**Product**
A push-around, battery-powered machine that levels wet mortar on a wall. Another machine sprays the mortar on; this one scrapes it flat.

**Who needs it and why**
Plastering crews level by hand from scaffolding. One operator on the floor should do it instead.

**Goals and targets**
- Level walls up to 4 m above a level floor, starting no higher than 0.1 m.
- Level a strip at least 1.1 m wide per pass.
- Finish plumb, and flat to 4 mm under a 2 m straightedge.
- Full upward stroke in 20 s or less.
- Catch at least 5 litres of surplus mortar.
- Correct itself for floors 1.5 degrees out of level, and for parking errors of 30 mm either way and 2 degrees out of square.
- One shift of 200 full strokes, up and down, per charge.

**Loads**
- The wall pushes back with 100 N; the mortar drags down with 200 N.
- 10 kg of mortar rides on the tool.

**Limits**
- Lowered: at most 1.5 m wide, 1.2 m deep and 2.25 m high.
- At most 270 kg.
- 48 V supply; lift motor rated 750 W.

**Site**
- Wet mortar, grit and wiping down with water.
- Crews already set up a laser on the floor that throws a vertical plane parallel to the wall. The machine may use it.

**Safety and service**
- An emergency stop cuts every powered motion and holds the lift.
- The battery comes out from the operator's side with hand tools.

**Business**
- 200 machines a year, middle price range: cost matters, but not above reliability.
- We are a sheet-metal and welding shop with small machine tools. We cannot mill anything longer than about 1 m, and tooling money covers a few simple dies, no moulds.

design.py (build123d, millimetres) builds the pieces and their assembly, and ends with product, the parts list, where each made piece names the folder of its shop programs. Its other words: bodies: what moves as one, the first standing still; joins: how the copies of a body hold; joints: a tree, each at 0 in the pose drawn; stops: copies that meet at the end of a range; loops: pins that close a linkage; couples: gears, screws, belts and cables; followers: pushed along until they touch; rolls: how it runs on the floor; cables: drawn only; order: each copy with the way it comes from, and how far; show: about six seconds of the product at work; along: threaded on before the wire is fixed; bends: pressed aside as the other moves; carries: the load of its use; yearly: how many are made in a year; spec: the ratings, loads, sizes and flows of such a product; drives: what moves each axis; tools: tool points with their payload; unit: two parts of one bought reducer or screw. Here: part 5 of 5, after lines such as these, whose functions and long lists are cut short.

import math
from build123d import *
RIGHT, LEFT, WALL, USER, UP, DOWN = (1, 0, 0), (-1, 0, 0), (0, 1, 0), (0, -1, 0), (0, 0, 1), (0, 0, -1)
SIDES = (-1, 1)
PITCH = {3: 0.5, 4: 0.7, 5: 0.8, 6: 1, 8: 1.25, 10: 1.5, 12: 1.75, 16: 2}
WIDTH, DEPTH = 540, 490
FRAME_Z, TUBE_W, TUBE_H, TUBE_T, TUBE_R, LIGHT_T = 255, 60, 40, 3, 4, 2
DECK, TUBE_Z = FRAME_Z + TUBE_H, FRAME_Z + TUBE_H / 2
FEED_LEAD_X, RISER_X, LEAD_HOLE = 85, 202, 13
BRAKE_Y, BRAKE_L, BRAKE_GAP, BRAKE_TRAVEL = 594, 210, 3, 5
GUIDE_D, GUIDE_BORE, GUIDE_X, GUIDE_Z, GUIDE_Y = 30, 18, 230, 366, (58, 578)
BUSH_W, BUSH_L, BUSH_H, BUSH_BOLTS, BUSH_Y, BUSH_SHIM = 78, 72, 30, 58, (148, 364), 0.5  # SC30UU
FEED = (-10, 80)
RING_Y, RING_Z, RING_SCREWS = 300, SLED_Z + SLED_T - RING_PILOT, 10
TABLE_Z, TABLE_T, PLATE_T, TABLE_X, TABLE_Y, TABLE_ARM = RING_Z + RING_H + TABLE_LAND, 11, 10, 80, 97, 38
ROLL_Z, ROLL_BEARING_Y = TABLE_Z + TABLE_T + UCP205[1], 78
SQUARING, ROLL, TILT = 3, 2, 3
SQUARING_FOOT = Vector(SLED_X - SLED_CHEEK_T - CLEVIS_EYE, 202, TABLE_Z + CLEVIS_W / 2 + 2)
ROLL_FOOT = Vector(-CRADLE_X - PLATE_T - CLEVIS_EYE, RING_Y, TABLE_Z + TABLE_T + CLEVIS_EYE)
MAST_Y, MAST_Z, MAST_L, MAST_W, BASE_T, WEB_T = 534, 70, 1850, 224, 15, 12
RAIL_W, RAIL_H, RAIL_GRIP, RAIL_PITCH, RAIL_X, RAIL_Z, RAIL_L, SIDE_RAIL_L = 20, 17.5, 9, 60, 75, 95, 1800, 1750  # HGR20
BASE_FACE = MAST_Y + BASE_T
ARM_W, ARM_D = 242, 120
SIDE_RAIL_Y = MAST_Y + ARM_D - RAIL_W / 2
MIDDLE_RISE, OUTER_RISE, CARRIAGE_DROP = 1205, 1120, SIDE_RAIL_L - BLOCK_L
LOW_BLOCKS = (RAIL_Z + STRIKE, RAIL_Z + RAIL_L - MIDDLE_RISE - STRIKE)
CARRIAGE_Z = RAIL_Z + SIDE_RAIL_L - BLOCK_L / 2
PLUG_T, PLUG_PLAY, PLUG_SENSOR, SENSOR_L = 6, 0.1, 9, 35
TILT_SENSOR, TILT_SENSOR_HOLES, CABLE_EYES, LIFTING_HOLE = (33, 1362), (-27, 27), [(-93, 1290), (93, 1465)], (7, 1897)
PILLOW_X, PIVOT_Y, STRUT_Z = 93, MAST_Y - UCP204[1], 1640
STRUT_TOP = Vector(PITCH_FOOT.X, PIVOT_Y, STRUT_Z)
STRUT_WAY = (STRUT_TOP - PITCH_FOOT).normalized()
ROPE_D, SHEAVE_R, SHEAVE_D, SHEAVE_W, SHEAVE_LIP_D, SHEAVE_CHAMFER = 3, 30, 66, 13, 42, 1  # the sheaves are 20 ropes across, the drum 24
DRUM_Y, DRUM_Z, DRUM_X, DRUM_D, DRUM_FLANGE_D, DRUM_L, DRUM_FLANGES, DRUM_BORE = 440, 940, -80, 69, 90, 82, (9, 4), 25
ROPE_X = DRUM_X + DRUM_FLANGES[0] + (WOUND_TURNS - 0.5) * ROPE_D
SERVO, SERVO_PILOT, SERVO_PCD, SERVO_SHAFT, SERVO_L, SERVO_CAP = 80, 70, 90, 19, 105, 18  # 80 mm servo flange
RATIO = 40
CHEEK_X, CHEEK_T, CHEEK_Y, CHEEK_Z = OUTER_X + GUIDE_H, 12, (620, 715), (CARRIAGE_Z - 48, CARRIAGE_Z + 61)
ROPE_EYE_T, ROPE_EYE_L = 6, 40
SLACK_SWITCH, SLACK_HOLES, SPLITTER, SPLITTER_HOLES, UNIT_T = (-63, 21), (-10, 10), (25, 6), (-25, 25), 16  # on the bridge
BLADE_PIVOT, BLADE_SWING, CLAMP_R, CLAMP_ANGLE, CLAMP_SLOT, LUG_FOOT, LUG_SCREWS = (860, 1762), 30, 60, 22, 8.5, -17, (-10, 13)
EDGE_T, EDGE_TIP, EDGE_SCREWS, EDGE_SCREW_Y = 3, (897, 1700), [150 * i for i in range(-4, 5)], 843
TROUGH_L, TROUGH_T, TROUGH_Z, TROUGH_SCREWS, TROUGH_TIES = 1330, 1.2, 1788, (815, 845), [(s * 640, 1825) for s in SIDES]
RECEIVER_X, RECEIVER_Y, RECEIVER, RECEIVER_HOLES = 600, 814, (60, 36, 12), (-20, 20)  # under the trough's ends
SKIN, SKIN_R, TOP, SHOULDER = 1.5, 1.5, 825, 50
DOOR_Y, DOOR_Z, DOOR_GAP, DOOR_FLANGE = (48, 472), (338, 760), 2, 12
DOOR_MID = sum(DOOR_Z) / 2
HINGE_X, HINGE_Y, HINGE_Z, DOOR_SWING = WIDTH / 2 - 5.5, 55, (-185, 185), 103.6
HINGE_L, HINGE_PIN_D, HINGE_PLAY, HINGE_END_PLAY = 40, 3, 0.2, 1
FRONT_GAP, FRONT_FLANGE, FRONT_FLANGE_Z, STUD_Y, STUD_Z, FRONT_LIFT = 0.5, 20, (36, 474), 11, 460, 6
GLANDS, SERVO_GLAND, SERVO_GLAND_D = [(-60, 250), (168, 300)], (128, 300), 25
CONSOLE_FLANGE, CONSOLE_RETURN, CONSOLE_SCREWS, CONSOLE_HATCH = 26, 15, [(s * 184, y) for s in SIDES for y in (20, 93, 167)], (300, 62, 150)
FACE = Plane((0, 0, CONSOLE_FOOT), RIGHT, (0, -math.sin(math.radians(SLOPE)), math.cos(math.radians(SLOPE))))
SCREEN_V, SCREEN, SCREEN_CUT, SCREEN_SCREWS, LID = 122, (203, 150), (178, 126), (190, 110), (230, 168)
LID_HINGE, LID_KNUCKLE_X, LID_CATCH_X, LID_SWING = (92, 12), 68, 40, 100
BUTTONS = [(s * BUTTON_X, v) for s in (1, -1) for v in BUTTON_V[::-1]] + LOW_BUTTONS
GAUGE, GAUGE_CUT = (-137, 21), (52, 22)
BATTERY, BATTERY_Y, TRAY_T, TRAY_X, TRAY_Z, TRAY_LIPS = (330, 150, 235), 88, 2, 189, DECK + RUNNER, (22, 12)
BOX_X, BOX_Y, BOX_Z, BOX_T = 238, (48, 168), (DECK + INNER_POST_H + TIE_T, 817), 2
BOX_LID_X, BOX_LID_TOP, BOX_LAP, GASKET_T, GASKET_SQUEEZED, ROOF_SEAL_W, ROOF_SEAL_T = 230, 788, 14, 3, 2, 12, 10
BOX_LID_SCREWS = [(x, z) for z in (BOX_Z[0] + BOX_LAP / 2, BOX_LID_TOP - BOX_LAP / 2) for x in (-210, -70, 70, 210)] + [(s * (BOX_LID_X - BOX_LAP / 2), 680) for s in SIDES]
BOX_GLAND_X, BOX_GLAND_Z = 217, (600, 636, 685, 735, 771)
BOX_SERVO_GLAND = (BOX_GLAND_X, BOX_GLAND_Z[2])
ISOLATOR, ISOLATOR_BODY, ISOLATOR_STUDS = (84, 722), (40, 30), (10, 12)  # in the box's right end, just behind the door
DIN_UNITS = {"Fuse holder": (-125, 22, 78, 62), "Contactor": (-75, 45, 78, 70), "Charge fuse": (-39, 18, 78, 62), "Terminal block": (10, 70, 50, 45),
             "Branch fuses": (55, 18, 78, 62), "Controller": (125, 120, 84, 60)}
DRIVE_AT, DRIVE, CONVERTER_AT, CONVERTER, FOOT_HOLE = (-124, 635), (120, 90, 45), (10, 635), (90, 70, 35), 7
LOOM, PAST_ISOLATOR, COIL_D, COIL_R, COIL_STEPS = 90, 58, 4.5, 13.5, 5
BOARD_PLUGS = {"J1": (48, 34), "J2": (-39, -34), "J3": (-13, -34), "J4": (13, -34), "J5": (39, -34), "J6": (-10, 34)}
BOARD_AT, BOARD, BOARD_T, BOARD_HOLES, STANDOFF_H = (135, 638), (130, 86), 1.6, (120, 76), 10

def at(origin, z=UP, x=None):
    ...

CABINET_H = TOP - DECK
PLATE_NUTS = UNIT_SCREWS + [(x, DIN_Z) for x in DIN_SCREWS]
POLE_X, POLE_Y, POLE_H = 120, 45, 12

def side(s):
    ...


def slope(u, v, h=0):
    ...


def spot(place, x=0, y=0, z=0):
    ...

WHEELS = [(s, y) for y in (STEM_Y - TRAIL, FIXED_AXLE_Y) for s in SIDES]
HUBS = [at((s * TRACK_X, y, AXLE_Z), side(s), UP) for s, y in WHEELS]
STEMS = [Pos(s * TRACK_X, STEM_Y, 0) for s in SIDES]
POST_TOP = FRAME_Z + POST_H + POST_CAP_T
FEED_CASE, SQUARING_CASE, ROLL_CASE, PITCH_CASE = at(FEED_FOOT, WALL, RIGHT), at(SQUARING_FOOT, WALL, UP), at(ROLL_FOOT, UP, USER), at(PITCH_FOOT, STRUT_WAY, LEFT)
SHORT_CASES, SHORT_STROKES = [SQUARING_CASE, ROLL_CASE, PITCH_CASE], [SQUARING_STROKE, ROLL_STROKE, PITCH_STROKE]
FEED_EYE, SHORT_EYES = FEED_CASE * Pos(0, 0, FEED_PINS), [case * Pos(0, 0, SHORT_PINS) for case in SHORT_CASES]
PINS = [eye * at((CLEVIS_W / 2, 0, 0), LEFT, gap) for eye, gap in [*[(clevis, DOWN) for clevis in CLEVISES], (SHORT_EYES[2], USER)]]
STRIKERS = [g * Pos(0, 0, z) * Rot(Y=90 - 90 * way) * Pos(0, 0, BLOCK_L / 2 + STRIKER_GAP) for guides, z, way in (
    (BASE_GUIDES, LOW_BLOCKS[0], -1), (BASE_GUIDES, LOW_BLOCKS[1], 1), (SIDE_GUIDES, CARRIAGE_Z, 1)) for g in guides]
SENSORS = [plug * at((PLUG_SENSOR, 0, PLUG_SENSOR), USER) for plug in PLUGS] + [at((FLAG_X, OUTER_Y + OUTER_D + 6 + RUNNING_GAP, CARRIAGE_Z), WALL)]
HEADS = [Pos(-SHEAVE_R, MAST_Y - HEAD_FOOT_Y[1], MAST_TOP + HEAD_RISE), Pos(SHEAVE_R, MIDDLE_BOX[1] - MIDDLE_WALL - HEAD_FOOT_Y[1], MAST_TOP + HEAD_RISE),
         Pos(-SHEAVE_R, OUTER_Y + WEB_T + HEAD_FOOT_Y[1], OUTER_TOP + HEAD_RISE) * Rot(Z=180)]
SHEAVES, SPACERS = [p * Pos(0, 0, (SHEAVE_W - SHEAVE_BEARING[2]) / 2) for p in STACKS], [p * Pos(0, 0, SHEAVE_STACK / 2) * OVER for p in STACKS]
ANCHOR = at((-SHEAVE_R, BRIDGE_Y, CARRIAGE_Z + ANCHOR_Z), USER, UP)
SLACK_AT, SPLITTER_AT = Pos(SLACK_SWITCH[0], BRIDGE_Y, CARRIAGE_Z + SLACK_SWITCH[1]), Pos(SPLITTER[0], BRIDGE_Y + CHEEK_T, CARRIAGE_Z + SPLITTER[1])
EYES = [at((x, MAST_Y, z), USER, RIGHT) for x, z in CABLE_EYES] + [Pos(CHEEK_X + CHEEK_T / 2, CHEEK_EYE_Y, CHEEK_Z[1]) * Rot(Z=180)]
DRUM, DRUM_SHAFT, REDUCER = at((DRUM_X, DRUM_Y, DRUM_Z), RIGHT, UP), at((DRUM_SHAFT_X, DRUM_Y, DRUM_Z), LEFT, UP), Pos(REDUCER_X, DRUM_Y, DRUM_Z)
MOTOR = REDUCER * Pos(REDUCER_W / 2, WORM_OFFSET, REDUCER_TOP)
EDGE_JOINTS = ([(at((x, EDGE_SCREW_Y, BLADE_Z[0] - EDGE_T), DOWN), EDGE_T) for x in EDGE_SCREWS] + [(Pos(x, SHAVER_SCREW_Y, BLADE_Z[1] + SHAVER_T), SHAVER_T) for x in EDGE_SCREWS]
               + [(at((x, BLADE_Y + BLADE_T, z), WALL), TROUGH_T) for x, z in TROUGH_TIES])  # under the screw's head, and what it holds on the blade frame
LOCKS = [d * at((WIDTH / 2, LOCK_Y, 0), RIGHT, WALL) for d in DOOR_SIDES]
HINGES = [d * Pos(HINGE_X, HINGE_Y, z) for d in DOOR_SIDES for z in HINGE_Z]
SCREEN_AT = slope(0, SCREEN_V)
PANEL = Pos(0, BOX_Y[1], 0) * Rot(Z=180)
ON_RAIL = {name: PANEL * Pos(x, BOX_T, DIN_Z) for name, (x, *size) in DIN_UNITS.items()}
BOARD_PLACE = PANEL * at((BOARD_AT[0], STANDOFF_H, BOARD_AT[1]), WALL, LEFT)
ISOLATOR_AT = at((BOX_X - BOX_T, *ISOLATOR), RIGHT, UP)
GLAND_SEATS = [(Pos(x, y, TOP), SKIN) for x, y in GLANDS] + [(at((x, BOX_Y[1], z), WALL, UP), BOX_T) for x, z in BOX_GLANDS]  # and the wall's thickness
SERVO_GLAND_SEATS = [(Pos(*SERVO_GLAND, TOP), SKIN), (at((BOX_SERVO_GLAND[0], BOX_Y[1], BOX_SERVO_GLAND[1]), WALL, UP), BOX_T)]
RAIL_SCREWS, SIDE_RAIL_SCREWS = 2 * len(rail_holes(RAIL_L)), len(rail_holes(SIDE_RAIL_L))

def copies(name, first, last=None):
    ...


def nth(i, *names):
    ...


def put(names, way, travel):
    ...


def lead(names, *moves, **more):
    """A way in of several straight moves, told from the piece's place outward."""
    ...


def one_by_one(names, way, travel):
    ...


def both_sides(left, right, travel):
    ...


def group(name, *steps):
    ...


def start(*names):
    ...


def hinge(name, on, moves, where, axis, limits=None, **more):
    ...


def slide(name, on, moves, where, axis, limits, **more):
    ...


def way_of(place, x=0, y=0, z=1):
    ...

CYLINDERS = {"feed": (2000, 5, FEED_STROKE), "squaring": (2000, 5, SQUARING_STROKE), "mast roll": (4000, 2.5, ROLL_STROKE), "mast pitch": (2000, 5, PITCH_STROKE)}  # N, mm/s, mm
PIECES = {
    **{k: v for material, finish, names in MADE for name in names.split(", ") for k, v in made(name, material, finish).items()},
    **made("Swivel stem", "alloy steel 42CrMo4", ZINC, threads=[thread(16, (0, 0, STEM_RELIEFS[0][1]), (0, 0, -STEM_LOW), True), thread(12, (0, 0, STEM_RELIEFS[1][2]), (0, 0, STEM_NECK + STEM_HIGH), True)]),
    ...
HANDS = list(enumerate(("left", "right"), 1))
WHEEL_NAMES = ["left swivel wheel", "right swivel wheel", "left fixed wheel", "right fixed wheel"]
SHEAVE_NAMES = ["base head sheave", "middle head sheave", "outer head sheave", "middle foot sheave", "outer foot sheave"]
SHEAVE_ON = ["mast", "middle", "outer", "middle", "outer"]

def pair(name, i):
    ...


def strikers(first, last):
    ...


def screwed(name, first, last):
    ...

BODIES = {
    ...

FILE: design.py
    "carriage": nth(1, "Left cheek", "Right cheek", "Carriage bridge", "Rope eye", "Anchor screw", "Slack switch", "Splitter") + nth(3, "Limit sensor", "Sensor nut", "Cable eye")
                + pair("Rail block", 6) + screwed("Block", 41, 48) + strikers(5, 6) + copies("Sensor screw", 1, 4) + pair("Bridge shim", 1) + copies("Bridge screw", 1, 6) + screwed("Clamp", 1, 2),
    "blade": nth(1, "Blade frame", "Scraping edge", "Shaving edge", "Trough") + [c for name in ("Blade lug", "Pivot screw", "Trough end", "Laser receiver") for c in pair(name, 1)]
             + [c for name in ("Lug screw", "Trough screw", "Receiver screw") for c in copies(name, 1, 4)] + copies("Edge screw", 1, len(EDGE_JOINTS)) + copies("Edge nut", 1, len(EDGE_JOINTS)),
    **{name: nth(i, "Sheave", "Sheave bearing outer") for i, name in enumerate(SHEAVE_NAMES, 1)},
}

# Frame, forks, sled, cradle, strut and winch bracket are MIG welded; the sheet metal of cabinet, doors, console, electrical box and trough is TIG welded.
WELDS = [
    *[(tube_, name) for tube_ in ("Front tube-1", "Back tube-1") for name in pair("Side tube", 1) + pair("Bearer", 1)],
    *zip(["Front tube-1", "Back tube-1"] * 2, copies("Tube cap", 1, 4)), ("Front tube-1", "Front rim-1"), ("Front tube-1", "Clevis-1"),
    *[w for i, hand in HANDS for w in (
        nth(i, "Side tube", "Side rim"), nth(i, "Side tube", "Inner post"), nth(i, "Outrigger top", "Outer post"), nth(i, "Outer post", "Post cap"), ("Back tube-1", f"Outrigger top-{i}"),
        *[(f"Outrigger top-{i}", c) for c in pair("Outrigger cheek", i)], *[(f"Fork crown-{i}", c) for c in pair("Fork leg", i)],
        *[(f"Door-{i}", c) for c in pair("Hinge knuckle", i)], *[(f"Hinge pillar-{i}", c) for c in pair("Hinge leaf", i)], *[("Cabinet wrap-1", c) for c in nth(i, "Hinge pillar", "Door stop")],
        ("Trough-1", f"Trough end-{i}"), ("Sled-1", f"Sled cheek-{i}"), nth(i, "Bearer", "Runner"), ("Front tube-1", f"Runner-{i}"), ("Post tie-1", f"Inner post-{i}"))],
    *[(a, b) for a in ("Electrical plate-1", "Box front-1") for b in ("Box end-1", "Isolator end-1")],
    ("Electrical plate-1", "Box front-1"), ("Sled-1", "Clevis-2"), ("Sled cheek-2", "Clevis-3"), ("Turntable-1", "Clevis-4"), ("Turntable-1", "Clevis-5"), ("Left cradle side-1", "Clevis-6"), ("Cradle back-1", "Clevis-7"),
    *[(a, b) for a in ("Left cradle side-1", "Right cradle side-1") for b in ("Cradle back-1", "Cradle front-1")],
    ("Strut tube-1", "Strut eye-1"), ("Strut tube-1", "Strut socket-1"), ("Winch back-1", "Bearing cheek-1"), ("Winch back-1", "Reducer cheek-1"),
    ("Cabinet wrap-1", "Cabinet back-1"), *[("Cabinet header-1", c) for c in ["Cabinet wrap-1", *pair("Hinge pillar", 1)]],
    *[(a, b) for a in ("Console shell-1", "Console back-1") for b in ("Left console cheek-1", "Right console cheek-1")], ("Console shell-1", "Console back-1"),
]
# Bearings are pressed in with retaining compound, each against a shoulder. Studs, standoffs and clinch nuts clinch themselves into their sheet.
JOINS = [
    *[[a, b, "weld"] for a, b in WELDS],
    *[[c, f"Swivel boss-{i}", "press"] for i, hand in HANDS for c in pair("Stem bearing outer", i)],
    *[[*nth(i, "Sheave bearing outer", "Sheave"), "press"] for i in range(1, 6)],
    *[[*nth(i, "Boss circlip", "Swivel boss"), "snap"] for i, hand in HANDS],
    *[[*nth(i, "Thrust pad", "Brake screw"), "snap"] for i, hand in HANDS],
    ["Rope keeper-1", "Middle mast-1", "press"], ["Rope keeper-2", "Outer mast-1", "press"],
    *[[*nth(i, "Striker pad", "Striker"), "glue"] for i in range(1, len(STRIKERS) + 1)], ["Dog pad-1", "Lifting dog-1", "glue"], *[[c, "Base mast-1", "glue"] for c in pair("Window plug", 1)],
    *[[c, "Box front-1", "press"] for c in copies("Lid nut", 1, len(BOX_LID_SCREWS))], ["Lid gasket-1", "Box lid-1", "glue"], ["Roof seal-1", "Electrical plate-1", "glue"],
    ["Roof seal-2", "Cabinet wrap-1", "glue"],
    *[[c, "Electrical plate-1", "press"] for c in copies("Standoff", 1, 4) + copies("Plate nut", 1, len(PLATE_NUTS))],
    *[[c, sheet, "press"] for parts, sheet in ((copies("Clinch nut", 1, 3), "Left console cheek-1"), (copies("Clinch nut", 4, 6), "Right console cheek-1"),
                                               (copies("Clinch nut", 7, 10), "Console shell-1"), (pair("Front stud", 1), "Cabinet wrap-1")) for c in parts],
    *[[f"{name}-1", "Mounting rail-1", "snap"] for name in DIN_UNITS],
    *[[*nth(i, "Hinge pin", "Hinge leaf"), "press"] for i in range(1, len(HINGES) + 1)],
    ["Screen glass-1", "Touchscreen-1", "glue"],  # bonded by the panel's maker
    ["Wound rope-1", "Drum-1", "linked"], *[[c, "Cabinet wrap-1", "glue"] for c in pair("Apron", 1)],
    ["Gauge-1", "Console shell-1", "snap"], ["Lid base-1", "Console shell-1", "glue"], ["Strap pad-1", "Battery strap-1", "glue"],
]

BRAKE_TURNS = round(360 * BRAKE_TRAVEL / PITCH[12])
JOINTS = [
    slide("feed", "frame", "sled", (GUIDE_X, BUSH_Y[0], GUIDE_Z), WALL, list(FEED)),
    hinge("squaring", "sled", "turntable", (0, RING_Y, TABLE_Z), UP, [-SQUARING, SQUARING]),
    hinge("mast roll", "turntable", "cradle", (0, RING_Y, ROLL_Z), WALL, [-ROLL, ROLL]),
    hinge("mast pitch", "cradle", "mast", (0, PIVOT_Y, ROLL_Z), LEFT, [-TILT, TILT]),
    slide("middle", "mast", "middle", (RAIL_X, BASE_FACE + RAIL_H, LOW_BLOCKS[1]), UP, [0, MIDDLE_RISE]),
    slide("lift", "mast", "carriage", (ARM_W / 2, SIDE_RAIL_Y, CARRIAGE_Z), UP, [-CARRIAGE_DROP, OUTER_RISE + MIDDLE_RISE]),
    slide("outer", "carriage", "outer", (ARM_W / 2, SIDE_RAIL_Y, CARRIAGE_Z), UP, [0, CARRIAGE_DROP]),
    hinge("blade", "carriage", "blade", (0, *BLADE_PIVOT), RIGHT, [0, BLADE_SWING], holds_by=["Blade lug-1", "Left cheek-1"]),
    hinge("drum", "mast", "drum", DRUM.position, RIGHT),
    hinge("lift rotor", "mast", "lift rotor", MOTOR.position, UP),
    *[hinge(name, on, name, place.position, way_of(place)) for name, on, place in zip(SHEAVE_NAMES, SHEAVE_ON, SHEAVES)],
    *[j for name, on, case, rod, stroke in zip(("squaring", "roll", "pitch"), ("sled", "turntable", "cradle"), SHORT_CASES, ("squaring rod", "roll rod", "strut"), SHORT_STROKES) for j in (
        hinge(f"{name} case", on, f"{name} case", case.position, way_of(case, 1, 0, 0)), slide(rod, f"{name} case", rod, spot(case, z=100), way_of(case), [-stroke / 2, stroke / 2]))],
    *[hinge(f"{hand} fork", "frame", f"{hand} fork", spot(STEMS[i - 1], z=FRAME_Z), UP) for i, hand in HANDS],
    *[hinge(name, on, name, hub.position, LEFT) for name, on, hub in zip(WHEEL_NAMES, ("left fork", "right fork", "frame", "frame"), HUBS)],
    *[{**hinge(f"{hand} brake", "frame", f"{hand} brake", (SIDES[i - 1] * GUIDE_X, BRAKE_Y, POST_TOP), DOWN, [0, BRAKE_TURNS]), "type": "screw", "pitch": PITCH[12]} for i, hand in HANDS],
    *[hinge(f"{hand} door", "frame", f"{hand} door", HINGES[2 * i - 1].position, (0, 0, -SIDES[i - 1]), [0, DOOR_SWING], after={f"{hand} latch": 90}, holds_by="hand") for i, hand in HANDS],
    *[hinge(f"{hand} latch", f"{hand} door", f"{hand} latch", LOCKS[i - 1].position, side(SIDES[i - 1]), [0, 90], holds_by=nth(i, "Lock spindle", "Lock body")) for i, hand in HANDS],
    hinge("lid", "frame", "lid", spot(SCREEN_AT, 0, *LID_HINGE), LEFT, [0, LID_SWING], holds_by=["Lid-1", "Lid base-1"]),
]
STOPS = [{"joint": joint, "at": value, "between": [a, b]} for joint, value, a, b in [
    ("feed", FEED[0], "Linear bush-1", "Inner post-1"), ("feed", FEED[1], "Feed rod-1", "Feed cylinder-1"),
    ("middle", 0, "Striker pad-1", "Buffer-3"), ("middle", MIDDLE_RISE, "Striker pad-3", "Buffer-1"),
    ("outer", 0, "Head buffer-1", "Striker pad-5"), ("outer", CARRIAGE_DROP, "Foot buffer-1", "Left cheek-1"),
    ("blade", 0, "Blade lug-1", "Clamp screw-1"), ("blade", BLADE_SWING, "Blade lug-1", "Clamp screw-1"), ("lid", 0, "Lid-1", "Lid base-1"),
    *[stop for i, hand in HANDS for stop in ((f"{hand} door", 0, *nth(i, "Door", "Door stop")), (f"{hand} door", DOOR_SWING, f"Door-{i}", "Cabinet wrap-1"))],
]]


def pin_steps(i):
    pin = PINS[i - 1]
    return [put(f"Clevis pin-{i}", way_of(pin, z=-1), 40), put(f"Pin clip-{i}", way_of(pin, -1, 0, 0), 15)]


def screw_steps(name, first, last, way, travel):
    return [put(copies(f"{name} {kind}", first, last), way, travel) for kind in ("washer", "screw")]


def caster_steps(i, hand):
    low, high = 2 * i - 1, 2 * i
    return [
        group(f"{hand} fork", start(f"Fork crown-{i}"), *both_sides(f"Fork leg-{low}", f"Fork leg-{high}", 20)),
        group(f"{hand} caster", start(f"Swivel boss-{i}"), put(nth(low, "Stem bearing outer", "Stem bearing inner"), DOWN, 20), put(f"Stem sleeve-{i}", UP, 50),
              put(nth(high, "Stem bearing outer", "Stem bearing inner"), UP, 20), put(f"Swivel stem-{i}", DOWN, 80), put(f"Stem nut-{i}", UP, 30), put(f"@{hand} fork", DOWN, 40), put(f"Fork nut-{i}", DOWN, 30)),
        put(f"@{hand} caster", DOWN, 80), put(f"Boss circlip-{i}", UP, 30)]


def wheel_steps(i):
    s = WHEELS[i - 1][0]
    return [put(nth(i, "Tyre", "Wheel core", "Wheel sleeve"), DOWN, 170), put(f"Axle screw-{i}", side(s), 95), put(f"Axle nut-{i}", side(-s), 25)]


def sheave_group(i):
    lip, mouth = way_of(SHEAVES[i - 1]), way_of(SHEAVES[i - 1], z=-1)
    return group(f"sheave {i}", start(f"Sheave-{i}"), put(nth(i, "Sheave bearing outer", "Sheave bearing inner"), mouth, 15), put(f"Sheave spacer-{i}", lip, 20), put(f"Sheave washer-{i}", mouth, 10))


def head_steps(i):
    back = way_of(HEADS[i - 1], 0, -1, 0)
    return [sheave_group(i), group(f"head {i}", start(f"Head bracket-{i}"), put(f"@sheave {i}", back, 60), put(f"Sheave screw-{i}", way_of(SHEAVES[i - 1]), 40)),
            put(f"@head {i}", UP, 100), put(pair("Bracket screw", i), back, 70)]


def foot_steps(i):
    return [put(f"Rope keeper-{i}", USER, 30), sheave_group(i + 3), put(f"@sheave {i + 3}", USER, 30), put(f"Foot sheave screw-{i}", USER, 40)]


def striker_steps(first, last):
    """Each goes on with its pad already bonded to it."""
    return [step for i, place in list(enumerate(STRIKERS, 1))[first - 1:last] for step in (
        group(f"striker {i}", start(f"Striker-{i}"), put(f"Striker pad-{i}", way_of(place), 10)), put(f"@striker {i}", way_of(place, 0, -1, 0), 40), put(pair("Striker screw", i), way_of(place, 0, 1, 0), 25))]


def doorway_steps(i):
    inward, out = side(-SIDES[i - 1]), side(SIDES[i - 1])
    return [put(f"Front stud-{i}", out, 15), put(nth(i, "Hinge pillar", "Door stop"), inward, 20), put(pair("Hinge leaf", i), inward, 20)]


def door_steps(i, hand):
    """The door is hung on the standing cabinet: its cam is hooked behind the opening's edge, and the pins go in through the open front."""
    s = SIDES[i - 1]
    return [group(f"{hand} door", start(f"Door-{i}"), put(pair("Hinge knuckle", i), side(-s), 20), put(nth(i, "Lock body", "Lock spindle"), side(s), 25),
                  *one_by_one([f"Ring nut-{len(BUTTONS) + i}", *nth(i, "Latch cam", "Cam screw")], side(-s), 20)),
            lead(f"@{hand} door", (0, -18, 0), (60 * s, 0, 0), turn={"at": [s * (WIDTH / 2 - SKIN), DOOR_Y[1] - DOOR_GAP, DOOR_MID], "axis": list(UP), "angle": 4 * s}),
            *[lead(f"Hinge pin-{k}", (0, 0, math.copysign(HINGE_L + 2, DOOR_MID - HINGES[k - 1].position.Z)), (-19 * s, 0, 0), (0, -80, 0)) for k in (2 * i - 1, 2 * i)]]


def into_box(name, place, lift):
    """From its place on the box's back wall, toward the middle and out through the lid's opening."""
    return lead(name, (0, -lift, 0), (-0.15 * place.position.X, 0, -0.4 * (place.position.Z - BOX_SERVO_GLAND[1])), (0, -130, 0))


FRONT_OF_FACE, BEHIND_FACE = list(FACE.z_dir), list(-FACE.z_dir)
OUTER_SCREWS = 2 * RAIL_SCREWS
ORDER = [
    start("Front tube-1"), put(pair("Side tube", 1) + pair("Bearer", 1), WALL, 30), put("Back tube-1", WALL, 30), put("Clevis-1", WALL, 20),
    *both_sides(pair("Tube cap", 1), pair("Tube cap", 2), 10),
    *[step for i, hand in HANDS for step in (
        group(f"{hand} outrigger", start(f"Outrigger top-{i}"), *both_sides(*pair("Outrigger cheek", i), 20), put(f"Outer post-{i}", UP, 20), put(f"Post cap-{i}", UP, 20)),
        put(f"@{hand} outrigger", DOWN, 200))],
    put(pair("Inner post", 1), UP, 30), put(["Front rim-1", *pair("Side rim", 1), *pair("Runner", 1)], UP, 30), put("Post tie-1", UP, 20),
    *caster_steps(1, "left"), *caster_steps(2, "right"), put("Charging socket-1", USER, 40), put(pair("Grommet", 1), UP, 10), put("Grommet-3", WALL, 10),

    group("sled", start("Sled-1"), *both_sides(*pair("Sled cheek", 1), 20), put("Clevis-2", DOWN, 20), put("Clevis-3", LEFT, 20), *both_sides(pair("Bush shim", 1), pair("Bush shim", 2), 10),
          *both_sides(pair("Linear bush", 1), pair("Linear bush", 2), 20), put(copies("Bush screw", 1, 8), RIGHT, 30), put(copies("Bush screw", 9, 16), LEFT, 30),
          put(["Slewing outer ring-1", "Slewing inner ring-1"], UP, 30), put(copies("Slewing screw", 1, RING_SCREWS), UP, 30)),
    put("@sled", UP, 560), put(pair("Guide shaft", 1), USER, 600), *both_sides(pair("Guide set screw", 1), pair("Guide set screw", 2), 12), put(pair("Post plug", 1), WALL, 15),
    lead(["Cylinder-1", "Cylinder rod-1"], (-40, 0, 0), (0, 0, 500)), *pin_steps(3),
    group("turntable", start("Turntable-1"), put("Clevis-4", RIGHT, 20), put("Clevis-5", UP, 20)),
    lead("@turntable", (0, 0, 500), turn={"at": [0, RING_Y, TABLE_Z], "axis": list(UP), "angle": 12}), put(copies("Turntable screw", 1, RING_SCREWS), UP, 30), *pin_steps(4),
    *[put(nth(i, "Roll pillow block", "Roll insert"), UP, 30) for i in (1, 2)], *screw_steps("Roll bearing", 1, 4, UP, 60), put(["Roll cylinder-1", "Roll rod-1"], UP, 200), *pin_steps(5),
    group("cradle", start("Cradle back-1"), *both_sides("Left cradle side-1", "Right cradle side-1", 20), put("Cradle front-1", UP, 100), put("Clevis-6", LEFT, 20), put("Clevis-7", WALL, 20)),
    put("@cradle", UP, 240), put("Roll shaft-1", WALL, 240), put(pair("Insert set screw", 1), UP, 120), put(pair("Shaft set screw", 1), DOWN, 200),
    put(["Feed cylinder-1", "Feed rod-1"], DOWN, 60), *pin_steps(1), *pin_steps(2),
    put("Floor pan-1", DOWN, 270), put(copies("Pan screw", 1, 6), DOWN, 15), put(pair("Brake screw", 1), UP, 220), put(pair("Thrust pad", 1), DOWN, 15),
    *[step for i in range(1, 5) for step in wheel_steps(i)],
    *pin_steps(6), put(["Pitch cylinder-1", "Pitch rod-1"], STRUT_WAY, 40), *pin_steps(7),
    group("strut", start("Strut tube-1"), put("Strut eye-1", STRUT_WAY, 20), put("Strut socket-1", -STRUT_WAY, 20)), put("@strut", STRUT_WAY, 50), *pin_steps(8),

    group("box front", start("Box front-1"), put(copies("Lid nut", 1, len(BOX_LID_SCREWS)), WALL, 10)),
    group("electrics", start("Electrical plate-1"), put(copies("Standoff", 1, 4) + copies("Plate nut", 1, len(PLATE_NUTS)), WALL, 15), *both_sides("Box end-1", "Isolator end-1", 10), put("@box front", USER, 10),
          put([*copies("Gland", len(GLANDS) + 1, len(GLAND_SEATS)), "Servo gland-2"], WALL, 15),
          *[into_box(f"Gland nut-{i}", place, 15) for i, (place, wall) in list(enumerate(GLAND_SEATS, 1))[len(GLANDS):]], into_box("Servo gland nut-2", SERVO_GLAND_SEATS[1][0], 15),
          put(["Mounting rail-1", "Servo drive-1", "Converter-1", "Driver board-1"], USER, 130), put(copies("Unit screw", 1, 7) + copies("Board screw", 1, 4), USER, 130),
          lead("Isolator-1", (-48, 0, 0), (0, -100, 0)), put(f"Ring nut-{len(BUTTONS) + len(LOCKS) + 1}", RIGHT, 30),
          *[lead(f"{name}-1", (0, -38, 0), (0, 0, -15), (0, -100, 0)) for name in DIN_UNITS]),
    put("@electrics", UP, 240), put(copies("Plate screw", 1, 4), UP, 260), put("Roof seal-1", UP, 20),

    *[group(f"{hand} cheek", start(f"{hand.title()} console cheek-1"), put(copies("Clinch nut", 3 * i - 2, 3 * i), UP, 10)) for i, hand in HANDS],
    group("console", start("Console shell-1"), put(copies("Clinch nut", 7, 10), BEHIND_FACE, 10), *both_sides("@left cheek", "@right cheek", 40), put("Console back-1", WALL, 20),
          put(nth(1, "Stop button", "Gauge") + pair("Bright button", 1) + copies("Dark button", 1, 5), FRONT_OF_FACE, 45), put(copies("Ring nut", 1, len(BUTTONS)), BEHIND_FACE, 40),
          put(nth(1, "Touchscreen", "Screen glass", "Screen seal"), FRONT_OF_FACE, 50), put(copies("Screen screw", 1, 4), BEHIND_FACE, 15), put(["Lid base-1", "Lid-1"], FRONT_OF_FACE, 20),
          put(pair("Handle", 1), FRONT_OF_FACE, 20), put(copies("Handle screw", 1, 4), FRONT_OF_FACE, 45)),
    group("cabinet", start("Cabinet wrap-1"), *doorway_steps(1), *doorway_steps(2), put("Cabinet header-1", USER, 50), put("Cabinet back-1", WALL, 20),
          put([*copies("Gland", 1, len(GLANDS)), "Servo gland-1"], UP, 15), put([*copies("Gland nut", 1, len(GLANDS)), "Servo gland nut-1"], DOWN, 15),
          put("Roof seal-2", UP, 20), put("@console", UP, 20), put(copies("Console screw", 1, len(CONSOLE_SCREWS)), DOWN, 15)),
    lead("@cabinet", (0, 0, CABINET_H), STRUT_WAY * 330, (0, 0, 560)), *both_sides(copies("Cabinet screw", 6, 10), copies("Cabinet screw", 11, 15), 12), *door_steps(1, "left"), *door_steps(2, "right"),
    *[lead(f"Apron-{i}", STRUT_WAY * 45, (250 * SIDES[i - 1], 0, 0)) for i, hand in HANDS],

    group("middle", start("Middle mast-1"), put(copies("Rail block", 1, 4), USER, 40), *screw_steps("Block", 1, 16, WALL, 25), put(copies("Rail block", 5, 10), WALL, 40),
          *screw_steps("Block", 17, 40, USER, 25), *striker_steps(1, 4), *foot_steps(1), *head_steps(2),
          put("Lifting dog-1", WALL, 20), put(pair("Dog screw", 1), WALL, 30), put("Dog pad-1", DOWN, 10)),
    group("outer", start("Outer mast-1"), put(pair("Rail", 2), USER, 20), put(copies("Rail screw", RAIL_SCREWS + 1, OUTER_SCREWS), USER, 30), *both_sides(*pair("Side rail", 1), 20),
          *both_sides(copies("Rail screw", OUTER_SCREWS + 1, OUTER_SCREWS + SIDE_RAIL_SCREWS), copies("Rail screw", OUTER_SCREWS + SIDE_RAIL_SCREWS + 1, OUTER_SCREWS + 2 * SIDE_RAIL_SCREWS), 30),
          put("Lifting dog-2", USER, 20), put(pair("Dog screw", 2), USER, 30), *both_sides(*pair("Head buffer", 1), 25), *screw_steps("Buffer", 5, 5, LEFT, 35), *screw_steps("Buffer", 6, 6, RIGHT, 35),
          *foot_steps(2), put("Flag screw-1", WALL, 15)),
    group("carriage", start("Carriage bridge-1"), *both_sides(*pair("Bridge shim", 1), 10), *both_sides("Left cheek-1", "Right cheek-1", 20), *both_sides(copies("Bridge screw", 1, 3), copies("Bridge screw", 4, 6), 30),
          put(pair("Rail block", 6), USER, 60), *screw_steps("Block", 41, 44, LEFT, 25), *screw_steps("Block", 45, 48, RIGHT, 25), *striker_steps(5, 6),
          *one_by_one(["Rope eye-1", "Anchor screw-1", "Slack switch-1"], USER, 35), put(pair("Sensor screw", 1), USER, 30), put(["Splitter-1", "Limit sensor-3"], WALL, 35),
          put([*pair("Sensor screw", 2), "Sensor nut-3"], WALL, 30), put("Cable eye-3", UP, 15)),
    group("drum shaft", start("Drum shaft-1"), put(pair("Key", 1), UP, 10)),
    group("winch", start("Winch back-1"), put(["Bearing cheek-1", "Reducer cheek-1"], USER, 20), put(nth(1, "Reducer case", "Reducer wheel", "Reducer worm"), RIGHT, 20), put(copies("Reducer screw", 1, 4), LEFT, 22),
          put("Drum-1", USER, 110), put("@drum shaft", RIGHT, 240), put("Drum set screw-1", USER, 25), put(["Flange bearing-1", "Flange insert-1"], LEFT, 40), *screw_steps("Flange", 1, 2, LEFT, 25),
          put("Insert set screw-7", WALL, 15), put(nth(1, "Servo case", "Servo cap", "Servo rotor"), UP, 45), put(copies("Servo screw", 1, 4), UP, 25)),
    # The mast is built lying down, and reeved before the guard goes on.
    group("mast", start("Base mast-1"), put(pair("Rail", 1), WALL, 70), put(copies("Rail screw", 1, RAIL_SCREWS), WALL, 70), put(pair("Buffer", 1), WALL, 70), *screw_steps("Buffer", 1, 2, WALL, 70),
          put(pair("Window plug", 1), USER, 15), *one_by_one([pair("Limit sensor", 1), pair("Sensor nut", 1)], USER, 40),
          put("@middle", DOWN, 1960), put(pair("Buffer", 2), DOWN, 40), *screw_steps("Buffer", 3, 4, WALL, 70),
          put("@outer", DOWN, 1950), put("@carriage", DOWN, 1850), *both_sides(*pair("Foot buffer", 1), 25), *both_sides(*pair("Buffer washer", 4), 10), *both_sides(*pair("Foot buffer screw", 1), 60),
          *[step for i, hand in HANDS for step in (group(f"{hand} rest", start(f"Rest arm-{i}"), put(f"Rest pad-{i}", DOWN, 15)), put(f"@{hand} rest", UP, 30))], put(copies("Rest screw", 1, 4), UP, 45),
          *head_steps(1), *head_steps(3), put(["Tilt sensor-1", *pair("Cable eye", 1), "Blanking screw-1"], USER, 20), put(pair("Tilt sensor screw", 1), USER, 15),
          *[put(nth(i, "Mast pillow block", "Mast insert"), USER, 40) for i in range(1, 5)], *screw_steps("Mast bearing", 1, 8, USER, 35),
          put("@winch", USER, 30), put(copies("Winch screw", 1, 4), USER, 25), {"put": ["Wound rope-1"], "in_place": "wound"}, put("Rope set screw-1", UP, 15),
          put("Drum guard-1", USER, 150), put(pair("Guard screw", 1), UP, 12), put(pair("Guard screw", 2), USER, 12)),
    put("@mast", WALL, 250), put(["Foot shaft-1", "Strut shaft-1"], RIGHT, 260),  # hoisted by an eye in the blanking screw's hole, until both shafts are in
    put(pair("Shaft set screw", 2) + pair("Insert set screw", 2), DOWN, 30), put("Eye screw-1", STRUT_WAY, 25), put(pair("Insert set screw", 3), USER, 15),

    group("trough", start("Trough-1"), *both_sides(*pair("Trough end", 1), 10), put(pair("Laser receiver", 1), DOWN, 15), put(copies("Receiver screw", 1, 4), UP, 110)),
    group("blade", start("Blade frame-1"), *[step for edge, first, way in (("Scraping edge-1", 1, Vector(DOWN)), ("Shaving edge-1", len(EDGE_SCREWS) + 1, Vector(UP))) for step in (
              put(edge, way, 20), put(copies("Edge screw", first, first + len(EDGE_SCREWS) - 1), way, 20), put(copies("Edge nut", first, first + len(EDGE_SCREWS) - 1), -way, 15))],
          put(pair("Blade lug", 1), USER, 60), put(copies("Lug screw", 1, 4), WALL, 22), put("@trough", USER, 120), put(copies("Trough screw", 1, 4), UP, 110),
          put(pair("Edge screw", len(EDGE_SCREWS) + 1), WALL, 20), lead(pair("Edge nut", len(EDGE_SCREWS) + 1), (0, -40, 0), (0, 0, 100))),
    put("@blade", WALL, 130), *both_sides(*pair("Pivot screw", 1), 540), *screw_steps("Clamp", 1, 1, RIGHT, 35), *screw_steps("Clamp", 2, 2, LEFT, 35),

    group("strap", start("Battery strap-1"), put("Strap pad-1", DOWN, 10)),
    group("battery", start("Battery tray-1"), put("Battery-1", UP, 30), put("@strap", UP, 260)), put("@battery", USER, 200), lead(copies("Tray screw", 1, 4), (0, 0, 30), (0, -120, 0)),
    group("box lid", start("Box lid-1"), put("Lid gasket-1", WALL, 10)), put("@box lid", USER, 60), put(copies("Lid screw", 1, len(BOX_LID_SCREWS)), USER, 60),
    lead("Cabinet front-1", (0, 0, FRONT_LIFT), (0, -40, 0)), put(copies("Cabinet screw", 1, 5), USER, 12),
]


def cable(d, *through, finish="black rubber"):
    return {"d": d, "finish": finish, "through": [[body, *[list(v) for v in rest]] for body, *rest in through]}


def terminal(name, level, dx=0):
    """A clamp on the upper (1) or lower (-1) shoulder of a unit on the mounting rail."""
    x, wide, high, deep = DIN_UNITS[name]
    return Vector(spot(ON_RAIL[name], dx, 0.7 * deep, level * 0.39 * high))


def drive_plug(dx, dz):
    return Vector(spot(PANEL, DRIVE_AT[0] + dx, BOX_T + DRIVE[2], DRIVE_AT[1] + dz))


def converter_plug(dx, dz):
    return Vector(spot(PANEL, CONVERTER_AT[0] + dx, BOX_T + CONVERTER[2], CONVERTER_AT[1] + dz))


def board_plug(name):
    return Vector(spot(BOARD_PLACE, *BOARD_PLUGS[name], BOARD_T + 12))


def pole(s):
    return Vector(s * POLE_X, BATTERY_Y + POLE_Y + 10, TRAY_Z + TRAY_T + BATTERY[2] + POLE_H / 2)


def bow(a, b, out):
    """From one place on the box's back wall to another, in a bow in front of the units."""
    return [("frame", a, USER), *[("frame", (p.X, BOX_Y[1] - out, p.Z)) for p in (a + (b - a) * 0.25, a + (b - a) * 0.75)], ("frame", b, WALL)]


def jumper(d, a, b, out=LOOM, **more):
    return cable(d, *bow(a, b, out), **more)


def to_isolator(d, a, s, out=LOOM):
    """From a terminal to the upper (1) or lower (-1) stud."""
    stud = Vector(spot(ISOLATOR_AT, s * ISOLATOR_STUDS[0], 0, -ISOLATOR_BODY[1] - ISOLATOR_STUDS[1]))
    return cable(d, *bow(a, stud, out)[:2], ("frame", stud, RIGHT), **RED)


def out_of_box(a, s, i, out=LOOM):
    """From a terminal through gland i of the left or right column."""
    x, z = s * BOX_GLAND_X, BOX_GLAND_Z[i]
    return [*bow(a, Vector(x, BOX_Y[1] - 45, z), out), ("frame", (x, BOX_Y[1] + 30, z), WALL)]


def console_lead(d, a, u, v, deep):
    end, y = Vector(spot(slope(u, v, -deep))), CONSOLE_HATCH[1] + 30
    x = max(-130, min(130, (3 * a.X + u) / 4))
    return cable(d, ("frame", a, USER), ("frame", ((a.X + x) / 2, y, a.Z + 15)), ("frame", (x, y, TOP + ROOF_SEAL_T), UP), ("frame", end - FACE.z_dir * 14), ("frame", end, FACE.z_dir))


def through_roof(x, y):
    return [("frame", (x, y, TOP - 25), UP), ("frame", (x, y, TOP + 35), UP)]


def through_eye(i, body="mast"):
    """The cable is tied to the eye, which takes the coil's pull."""
    return body, spot(EYES[i], z=17), way_of(EYES[i], 1, 0, 0)


def coil(way, turns):
    steps = turns * COIL_STEPS
    return [("mast", spot(at(way @ (i / steps), way % (i / steps), RIGHT) * Rot(Z=360 * i / COIL_STEPS), COIL_R)) for i in range(steps + 1)]


def servo_lead(d, plug, i, gland, x, dy, out=LOOM):
    """It rises from the cabinet in a loop that gives with the feed, and bends at a radius of 45 or more."""
    y, r = MOTOR.position.Y + dy, (MOTOR.position.Y + dy - gland[1]) / 4
    loop = [((gland[0], gland[1], 955), UP), ((gland[0] + 4, gland[1] + r, 955 + r), WALL), (((gland[0] + x) / 2, gland[1] + 2 * r, 955), DOWN), ((x - 4, y - r, 955 - r), WALL), ((x, y, 955), UP), ((x, y, 1085), UP)]
    return cable(d, *out_of_box(plug, 1, i, out), *through_roof(*gland), *[("mast", *point) for point in loop], ("mast", spot(MOTOR, SERVO / 2 + 14, dy, SERVO_L + SERVO_CAP / 2), LEFT))


def receiver_lead(s):
    return cable(4, ("carriage", spot(SPLITTER_AT, 15 * s, UNIT_T / 2, -15), DOWN), ("carriage", (s * 90, 725, 1742)), ("carriage", (s * 160, 735, 1742)),
                 ("blade", (s * 260, RECEIVER_Y - 10, TROUGH_Z - 8)), ("blade", (s * (RECEIVER_X - RECEIVER[0] / 2), RECEIVER_Y, TROUGH_Z - RECEIVER[2] / 2), side(s)))


def over_sheave(i, ways):
    """The rope's half turn round a sheave; ways: from its centre to where the rope arrives, and to the middle of its turn."""
    arrive, turn = (Vector(w) for w in ways)
    centre = SHEAVES[i].position
    return [(SHEAVE_ON[i], centre + arrive * SHEAVE_R, turn), (SHEAVE_ON[i], centre + turn * SHEAVE_R, -arrive), (SHEAVE_ON[i], centre - arrive * SHEAVE_R, -turn)]


SENSOR_FOOT = TILT_SENSOR[1] - 21
ROPE_START = Vector(ROPE_X, DRUM_Y - (DRUM_D + ROPE_D) / 2, DRUM_Z)
ROPE_RUN = SHEAVES[0].position + Vector(USER) * SHEAVE_R - ROPE_START
RED = dict(finish="#c0281e plastic")
UPPER_COIL = FilletPolyline((170, 505, 1450), (170, 505, 1280), (170, 605, 1280), (170, 620, 1760), radius=45)  # 700 closed, and 2650 with the mast up

# Supply rails
#   48 V, 25 A (60 A peak): battery > 40 A fuse > isolator > contactor > servo drive, on 10 mm2 leads.
#   48 V, 10 A: 40 A fuse > 10 A fuse > terminal block > charging socket and gauge.
#   24 V, 15 A: isolator > converter > terminal block > the contactor's second pole > driver board.
#   24 V, 4 x 2 A: terminal block > branch fuses > controller and touchscreen; stop circuit; the servo's brake; the mast's sensors.
# Loads and inputs
#   Lift servo: 19 A rated, 28 A peak, by a 13 mm cable (4 x 4 mm2, and 2 x 0.5 for the brake) from the servo drive; encoder by another. The controller commands the drive by a bus cable.
#   Feed, squaring, roll and pitch cylinders: 2 A each from the driver board's H-bridges. Their potentiometers come back in the same cables, so none needs homing.
#   Each potentiometer is fed through a resistor on the board, which keeps its wiper within the controller's 0 to 10 V input.
#   Inclinometer and the middle member's two sensors (slow, stop): the lower coiled cable.
#   Laser receivers, slack switch and the carriage's sensor: the splitter, and the upper coiled cable, onward from the inclinometer's terminals.
#   Stop button: one channel drops the contactor, which cuts servo and cylinders; the other cuts the brake's supply, so that it closes. The other buttons are controller inputs.
# The controller
#   slows the lift to 40 mm/s for 20 mm where one member picks up the next, and stops paying out when the slack switch opens;
#   trips the lift when the rope pulls 300 N more than that height needs, and lets the outer member rise only within 1 degree of plumb;
#   holds the laser plane with feed and squaring, from the two receivers.
CABLES = [
    cable(ROPE_D, ("drum", ROPE_START), *[("mast", ROPE_START + ROPE_RUN * share, ROPE_RUN.normalized()) for share in (0.06, 0.7)], *over_sheave(0, (USER, UP)), *over_sheave(3, (LEFT, DOWN)), *over_sheave(1, (USER, UP)),
          *over_sheave(4, (RIGHT, DOWN)), *over_sheave(2, (USER, UP)), ("carriage", spot(ANCHOR, ROPE_EYE_L, 0, ROPE_EYE_T / 2), DOWN), finish="steel"),
    cable(6, *out_of_box(terminal("Fuse holder", -1), 1, 3, PAST_ISOLATOR), ("frame", (200, 250, 690)), ("frame", (150, 215, 590)), ("frame", pole(1), USER), **RED),
    cable(6, *out_of_box(drive_plug(-45, -30), 1, 1), ("frame", (190, 235, 615)), ("frame", (130, 200, 600)), ("frame", (-80, 190, 562), LEFT), ("frame", pole(-1), USER)),
    to_isolator(6, terminal("Fuse holder", 1), 1), to_isolator(6, terminal("Contactor", -1, -10), -1, 104), to_isolator(4, converter_plug(-35, 20), -1),
    jumper(6, terminal("Contactor", 1, -10), drive_plug(45, 30), 104, **RED),
    jumper(4, converter_plug(-35, -20), drive_plug(45, -30), 77),
    jumper(4, terminal("Fuse holder", 1, 7), terminal("Charge fuse", 1), 98, **RED), jumper(3, terminal("Charge fuse", -1), terminal("Terminal block", -1, -31), 72, **RED),
    jumper(3, terminal("Terminal block", -1, -23), drive_plug(35, -30), 84),
    jumper(5, converter_plug(30, 20), terminal("Terminal block", -1, -13), 77), jumper(4, terminal("Terminal block", -1, 22), terminal("Branch fuses", -1), 77, **RED),
    jumper(5, terminal("Branch fuses", 1), terminal("Terminal block", 1, 16), 77), jumper(5, terminal("Terminal block", -1, 30), terminal("Controller", -1, -50), 84),
    jumper(3, terminal("Terminal block", -1, 6), terminal("Contactor", -1, 12), 82, **RED), jumper(3, terminal("Contactor", 1, 2), board_plug("J1"), 98, **RED),
    jumper(3, terminal("Terminal block", -1, 14), board_plug("J1")), jumper(5, terminal("Controller", -1, 20), board_plug("J6"), 77),
    jumper(5, terminal("Controller", -1, -30), drive_plug(25, 30), 98), jumper(4, terminal("Terminal block", -1, -4), drive_plug(35, 15), 84),
    jumper(4, terminal("Terminal block", 1, -21), terminal("Contactor", 1, 14), 77),
    cable(6, *out_of_box(terminal("Terminal block", 1, -31), -1, 3, 104), ("frame", (-235, 250, 680)), ("frame", (-225, 235, 570)), ("frame", (-195, 150, 525)), ("frame", (-200, 50, 460)),
          ("frame", (-RISER_X, 30, DECK), DOWN), ("frame", (-165, 30, TUBE_Z - 8), RIGHT), ("frame", (-25, 48, TUBE_Z)), ("frame", (0, 30, TUBE_Z), USER)),
    cable(5, *out_of_box(board_plug("J2"), 1, 0, 70), ("frame", (205, 225, 570), DOWN), ("frame", (192, 190, 535)), ("frame", (190, 110, 510)), ("frame", (RISER_X, 35, 440)), ("frame", (RISER_X, 30, DECK), DOWN),
          ("frame", (165, 25, TUBE_Z - 8), LEFT), ("frame", (FEED_LEAD_X, TUBE_W, TUBE_Z), WALL), ("frame", (75, 105, TUBE_Z)), ("frame", spot(FEED_CASE, 56, 0, 35), LEFT)),
    cable(5, *out_of_box(board_plug("J3"), -1, 0, 70), ("frame", (-190, 215, 570)), ("frame", (-130, 185, 530)), ("frame", (100, 185, 520)), ("squaring case", (166, 280, 490)),
          ("squaring case", spot(SQUARING_CASE, 56, 0, 35), DOWN)),
    cable(5, *out_of_box(board_plug("J4"), -1, 1, 78), ("roll case", (-185, 265, 665)), ("roll case", (-140, 275, 630)), ("roll case", spot(ROLL_CASE, 38, 0, 125), DOWN)),
    cable(5, *out_of_box(board_plug("J5"), -1, 2, 70), ("frame", (-150, 250, 700)), ("pitch case", (-25, 280, 690)), ("pitch case", spot(PITCH_CASE, 38, 0, 125), -STRUT_WAY)),
    servo_lead(13, drive_plug(5, 15), 2, SERVO_GLAND, 160, -12), servo_lead(8, drive_plug(-20, 35), 4, GLANDS[1], 180, 12, PAST_ISOLATOR),

    cable(COIL_D, *out_of_box(terminal("Terminal block", 1, -10), -1, 4, 96), ("frame", (-140, 250, 765)), *through_roof(*GLANDS[0]), ("mast", (-68, 310, 935)), ("mast", (-76, 365, 1012)), ("mast", (-82, 425, 1036)),
          ("mast", (-88, 478, 1065)), *coil(Line((-95, 492, 1092), (-95, 510, 1262)), 24), ("mast", (-115, 515, 1280)), through_eye(0), ("mast", (-45, 510, 1295)), ("mast", (5, 516, 1300)), ("mast", (22, MAST_Y - 12, SENSOR_FOOT), UP)),
    *[cable(3, ("mast", (TILT_SENSOR[0] + 12 * (s > 0), MAST_Y - 16, SENSOR_FOOT), DOWN), ("mast", Vector(spot(sensor, z=SENSOR_L + 22)) + Vector(UP) * 25),
            ("mast", spot(sensor, z=SENSOR_L), WALL)) for s, sensor in zip(SIDES, SENSORS)],
    cable(COIL_D, ("mast", (TILT_SENSOR[0] + 18, MAST_Y - 12, TILT_SENSOR[1]), RIGHT), ("mast", (66, 518, 1420)), through_eye(1), ("mast", (150, 512, 1468)), *coil(UPPER_COIL, 156),
          ("carriage", (163, 675, 1850)), through_eye(2, "carriage"), ("carriage", spot(SPLITTER_AT, 35, UNIT_T / 2, 8), LEFT)),
    receiver_lead(-1), receiver_lead(1),
    cable(3, ("carriage", spot(SENSORS[2], z=SENSOR_L), WALL), ("carriage", (70, 728, CARRIAGE_Z), LEFT), ("carriage", spot(SPLITTER_AT, 12, UNIT_T, -6), USER)),
    cable(4, ("carriage", spot(SLACK_AT, -9, -UNIT_T / 2, 20), UP), ("carriage", spot(SLACK_AT, -5, CHEEK_T / 2, 42), WALL), ("carriage", spot(SLACK_AT, 8, CHEEK_T + 12, 15)),
          ("carriage", spot(SPLITTER_AT, -35, UNIT_T / 2), RIGHT)),
    console_lead(4, terminal("Terminal block", 1, 0), *BUTTONS[0], 38), console_lead(5, terminal("Controller", 1, -55), 0, SCREEN_V, 30), console_lead(3, terminal("Terminal block", 1, 28), *GAUGE, 14),
    *[console_lead(3, terminal("Controller", 1, -0.2 * u + 0.08 * (v - SCREEN_V)), u, v, 30) for u, v in BUTTONS[1:]],
]

SERVO_NM, SERVO_RPM, WORM_EFFICIENCY, SHEAVE_EFFICIENCY = 2.4, 3000, 0.7, 0.98
ROPE_ARM = (DRUM_D + ROPE_D) / 2
ROPE_N = round(SERVO_NM * RATIO * WORM_EFFICIENCY * SHEAVE_EFFICIENCY ** len(SHEAVES) * 1000 / ROPE_ARM)
ROPE_SPEED = round(SERVO_RPM / RATIO / 60 * 2 * math.pi * ROPE_ARM)
LEVERS = {"squaring": SQUARING_FOOT.X, "mast roll": -ROLL_FOOT.X, "mast pitch": (STRUT_Z - ROLL_Z) * STRUT_WAY.Y}


def cylinder_drive(joint, case, rod):
    force, speed, stroke = CYLINDERS[joint]
    if joint in LEVERS:
        force, speed = round(force * LEVERS[joint] / 1000), round(math.degrees(speed / LEVERS[joint]), 1)
    return {"joint": joint, "by": nth(1, case, rod), "rated": force, "peak": force, "speed": speed, "brake": True}


product = {
    "name": "Wall mortar levelling robot",
    "yearly": 200,
    "pieces": PIECES,
    "bodies": BODIES,
    "joins": JOINS,
    "joints": JOINTS,
    "stops": STOPS,
    "loops": [{"between": [rod, body], "at": list(where), "axis": way_of(case, 1, 0, 0)} for rod, body, where, case in zip(
        ("squaring rod", "roll rod", "strut"), ("turntable", "cradle", "mast"), (SHORT_EYES[0].position, SHORT_EYES[1].position, STRUT_TOP), SHORT_CASES)],
    "couples": [
        {"follows": "lift rotor", "drive": "drum", "ratio": RATIO, "between": ["Reducer worm-1", "Reducer wheel-1"], "unit": True},
        {"follows": "drum", "drive": "lift", "ratio": math.degrees(1 / ROPE_ARM), "cable": True},
    ],
    # One rope lifts all three: the carriage rises first, then takes along the outer member, and that the middle one.
    "followers": [{"joint": "outer", "between": ["Rest pad-1", "Base mast-1"], "toward": -1}, {"joint": "middle", "between": ["Dog pad-1", "Lifting dog-2"], "toward": -1}],
    "drives": [
        cylinder_drive("feed", "Feed cylinder", "Feed rod"), cylinder_drive("squaring", "Cylinder", "Cylinder rod"),
        cylinder_drive("mast roll", "Roll cylinder", "Roll rod"), cylinder_drive("mast pitch", "Pitch cylinder", "Pitch rod"),
        {"joint": "lift", "by": ["Servo case-1", "Servo rotor-1"], "rated": ROPE_N, "peak": round(1.5 * ROPE_N), "speed": ROPE_SPEED, "brake": True},  # the drive limits the torque to what the reducer bears
    ],
    "tools": [{"on": "Scraping edge-1", "at": [0, *EDGE_TIP], "payload_kg": 10}],
    # It is pushed about with the mast down, when it tips toward the wall at 13 degrees. Fully raised it tips at 7.5, and at 4.2 fed right out with a full trough,
    # which is only done against the wall. The controller lets the mast rise only when it is plumb.
    "rolls": {"along": list(WALL), "wheels": [[name, f"Tyre-{i}"] for i, name in enumerate(WHEEL_NAMES, 1)]},
    "bends": [[apron, "Strut tube-1"] for apron in pair("Apron", 1)],
    "cables": CABLES,
    "order": ORDER,
    "show": [
        {"move": {"roll": 250, "lift": -CARRIAGE_DROP, "mast pitch": -1.5, "mast roll": 1, "squaring": 2, "blade": 15}, "seconds": 1.2},
        {"move": {"mast pitch": 0, "mast roll": 0, "squaring": 0, "feed": 60, "blade": 0}, "seconds": 0.8},
        {"move": {"lift": OUTER_RISE + MIDDLE_RISE}, "seconds": 3, "steady": True},
        {"move": {"feed": 0}, "seconds": 0.4},
        {"move": {"roll": 0, "lift": 0}, "seconds": 1.2},
    ],
    "carries": [{"on": ["Trough-1"], "newtons": 100}],
    # The wall pushes the blade back with 100 N and drags it down with 200 N.
    "spec": {"grams": 239000, "volts": 48, "watts": 750,
             "loads": [{"on": "Scraping edge-1", "newtons": 224, "way": [0, -1, -2], "at": [0, *EDGE_TIP]}]},
}
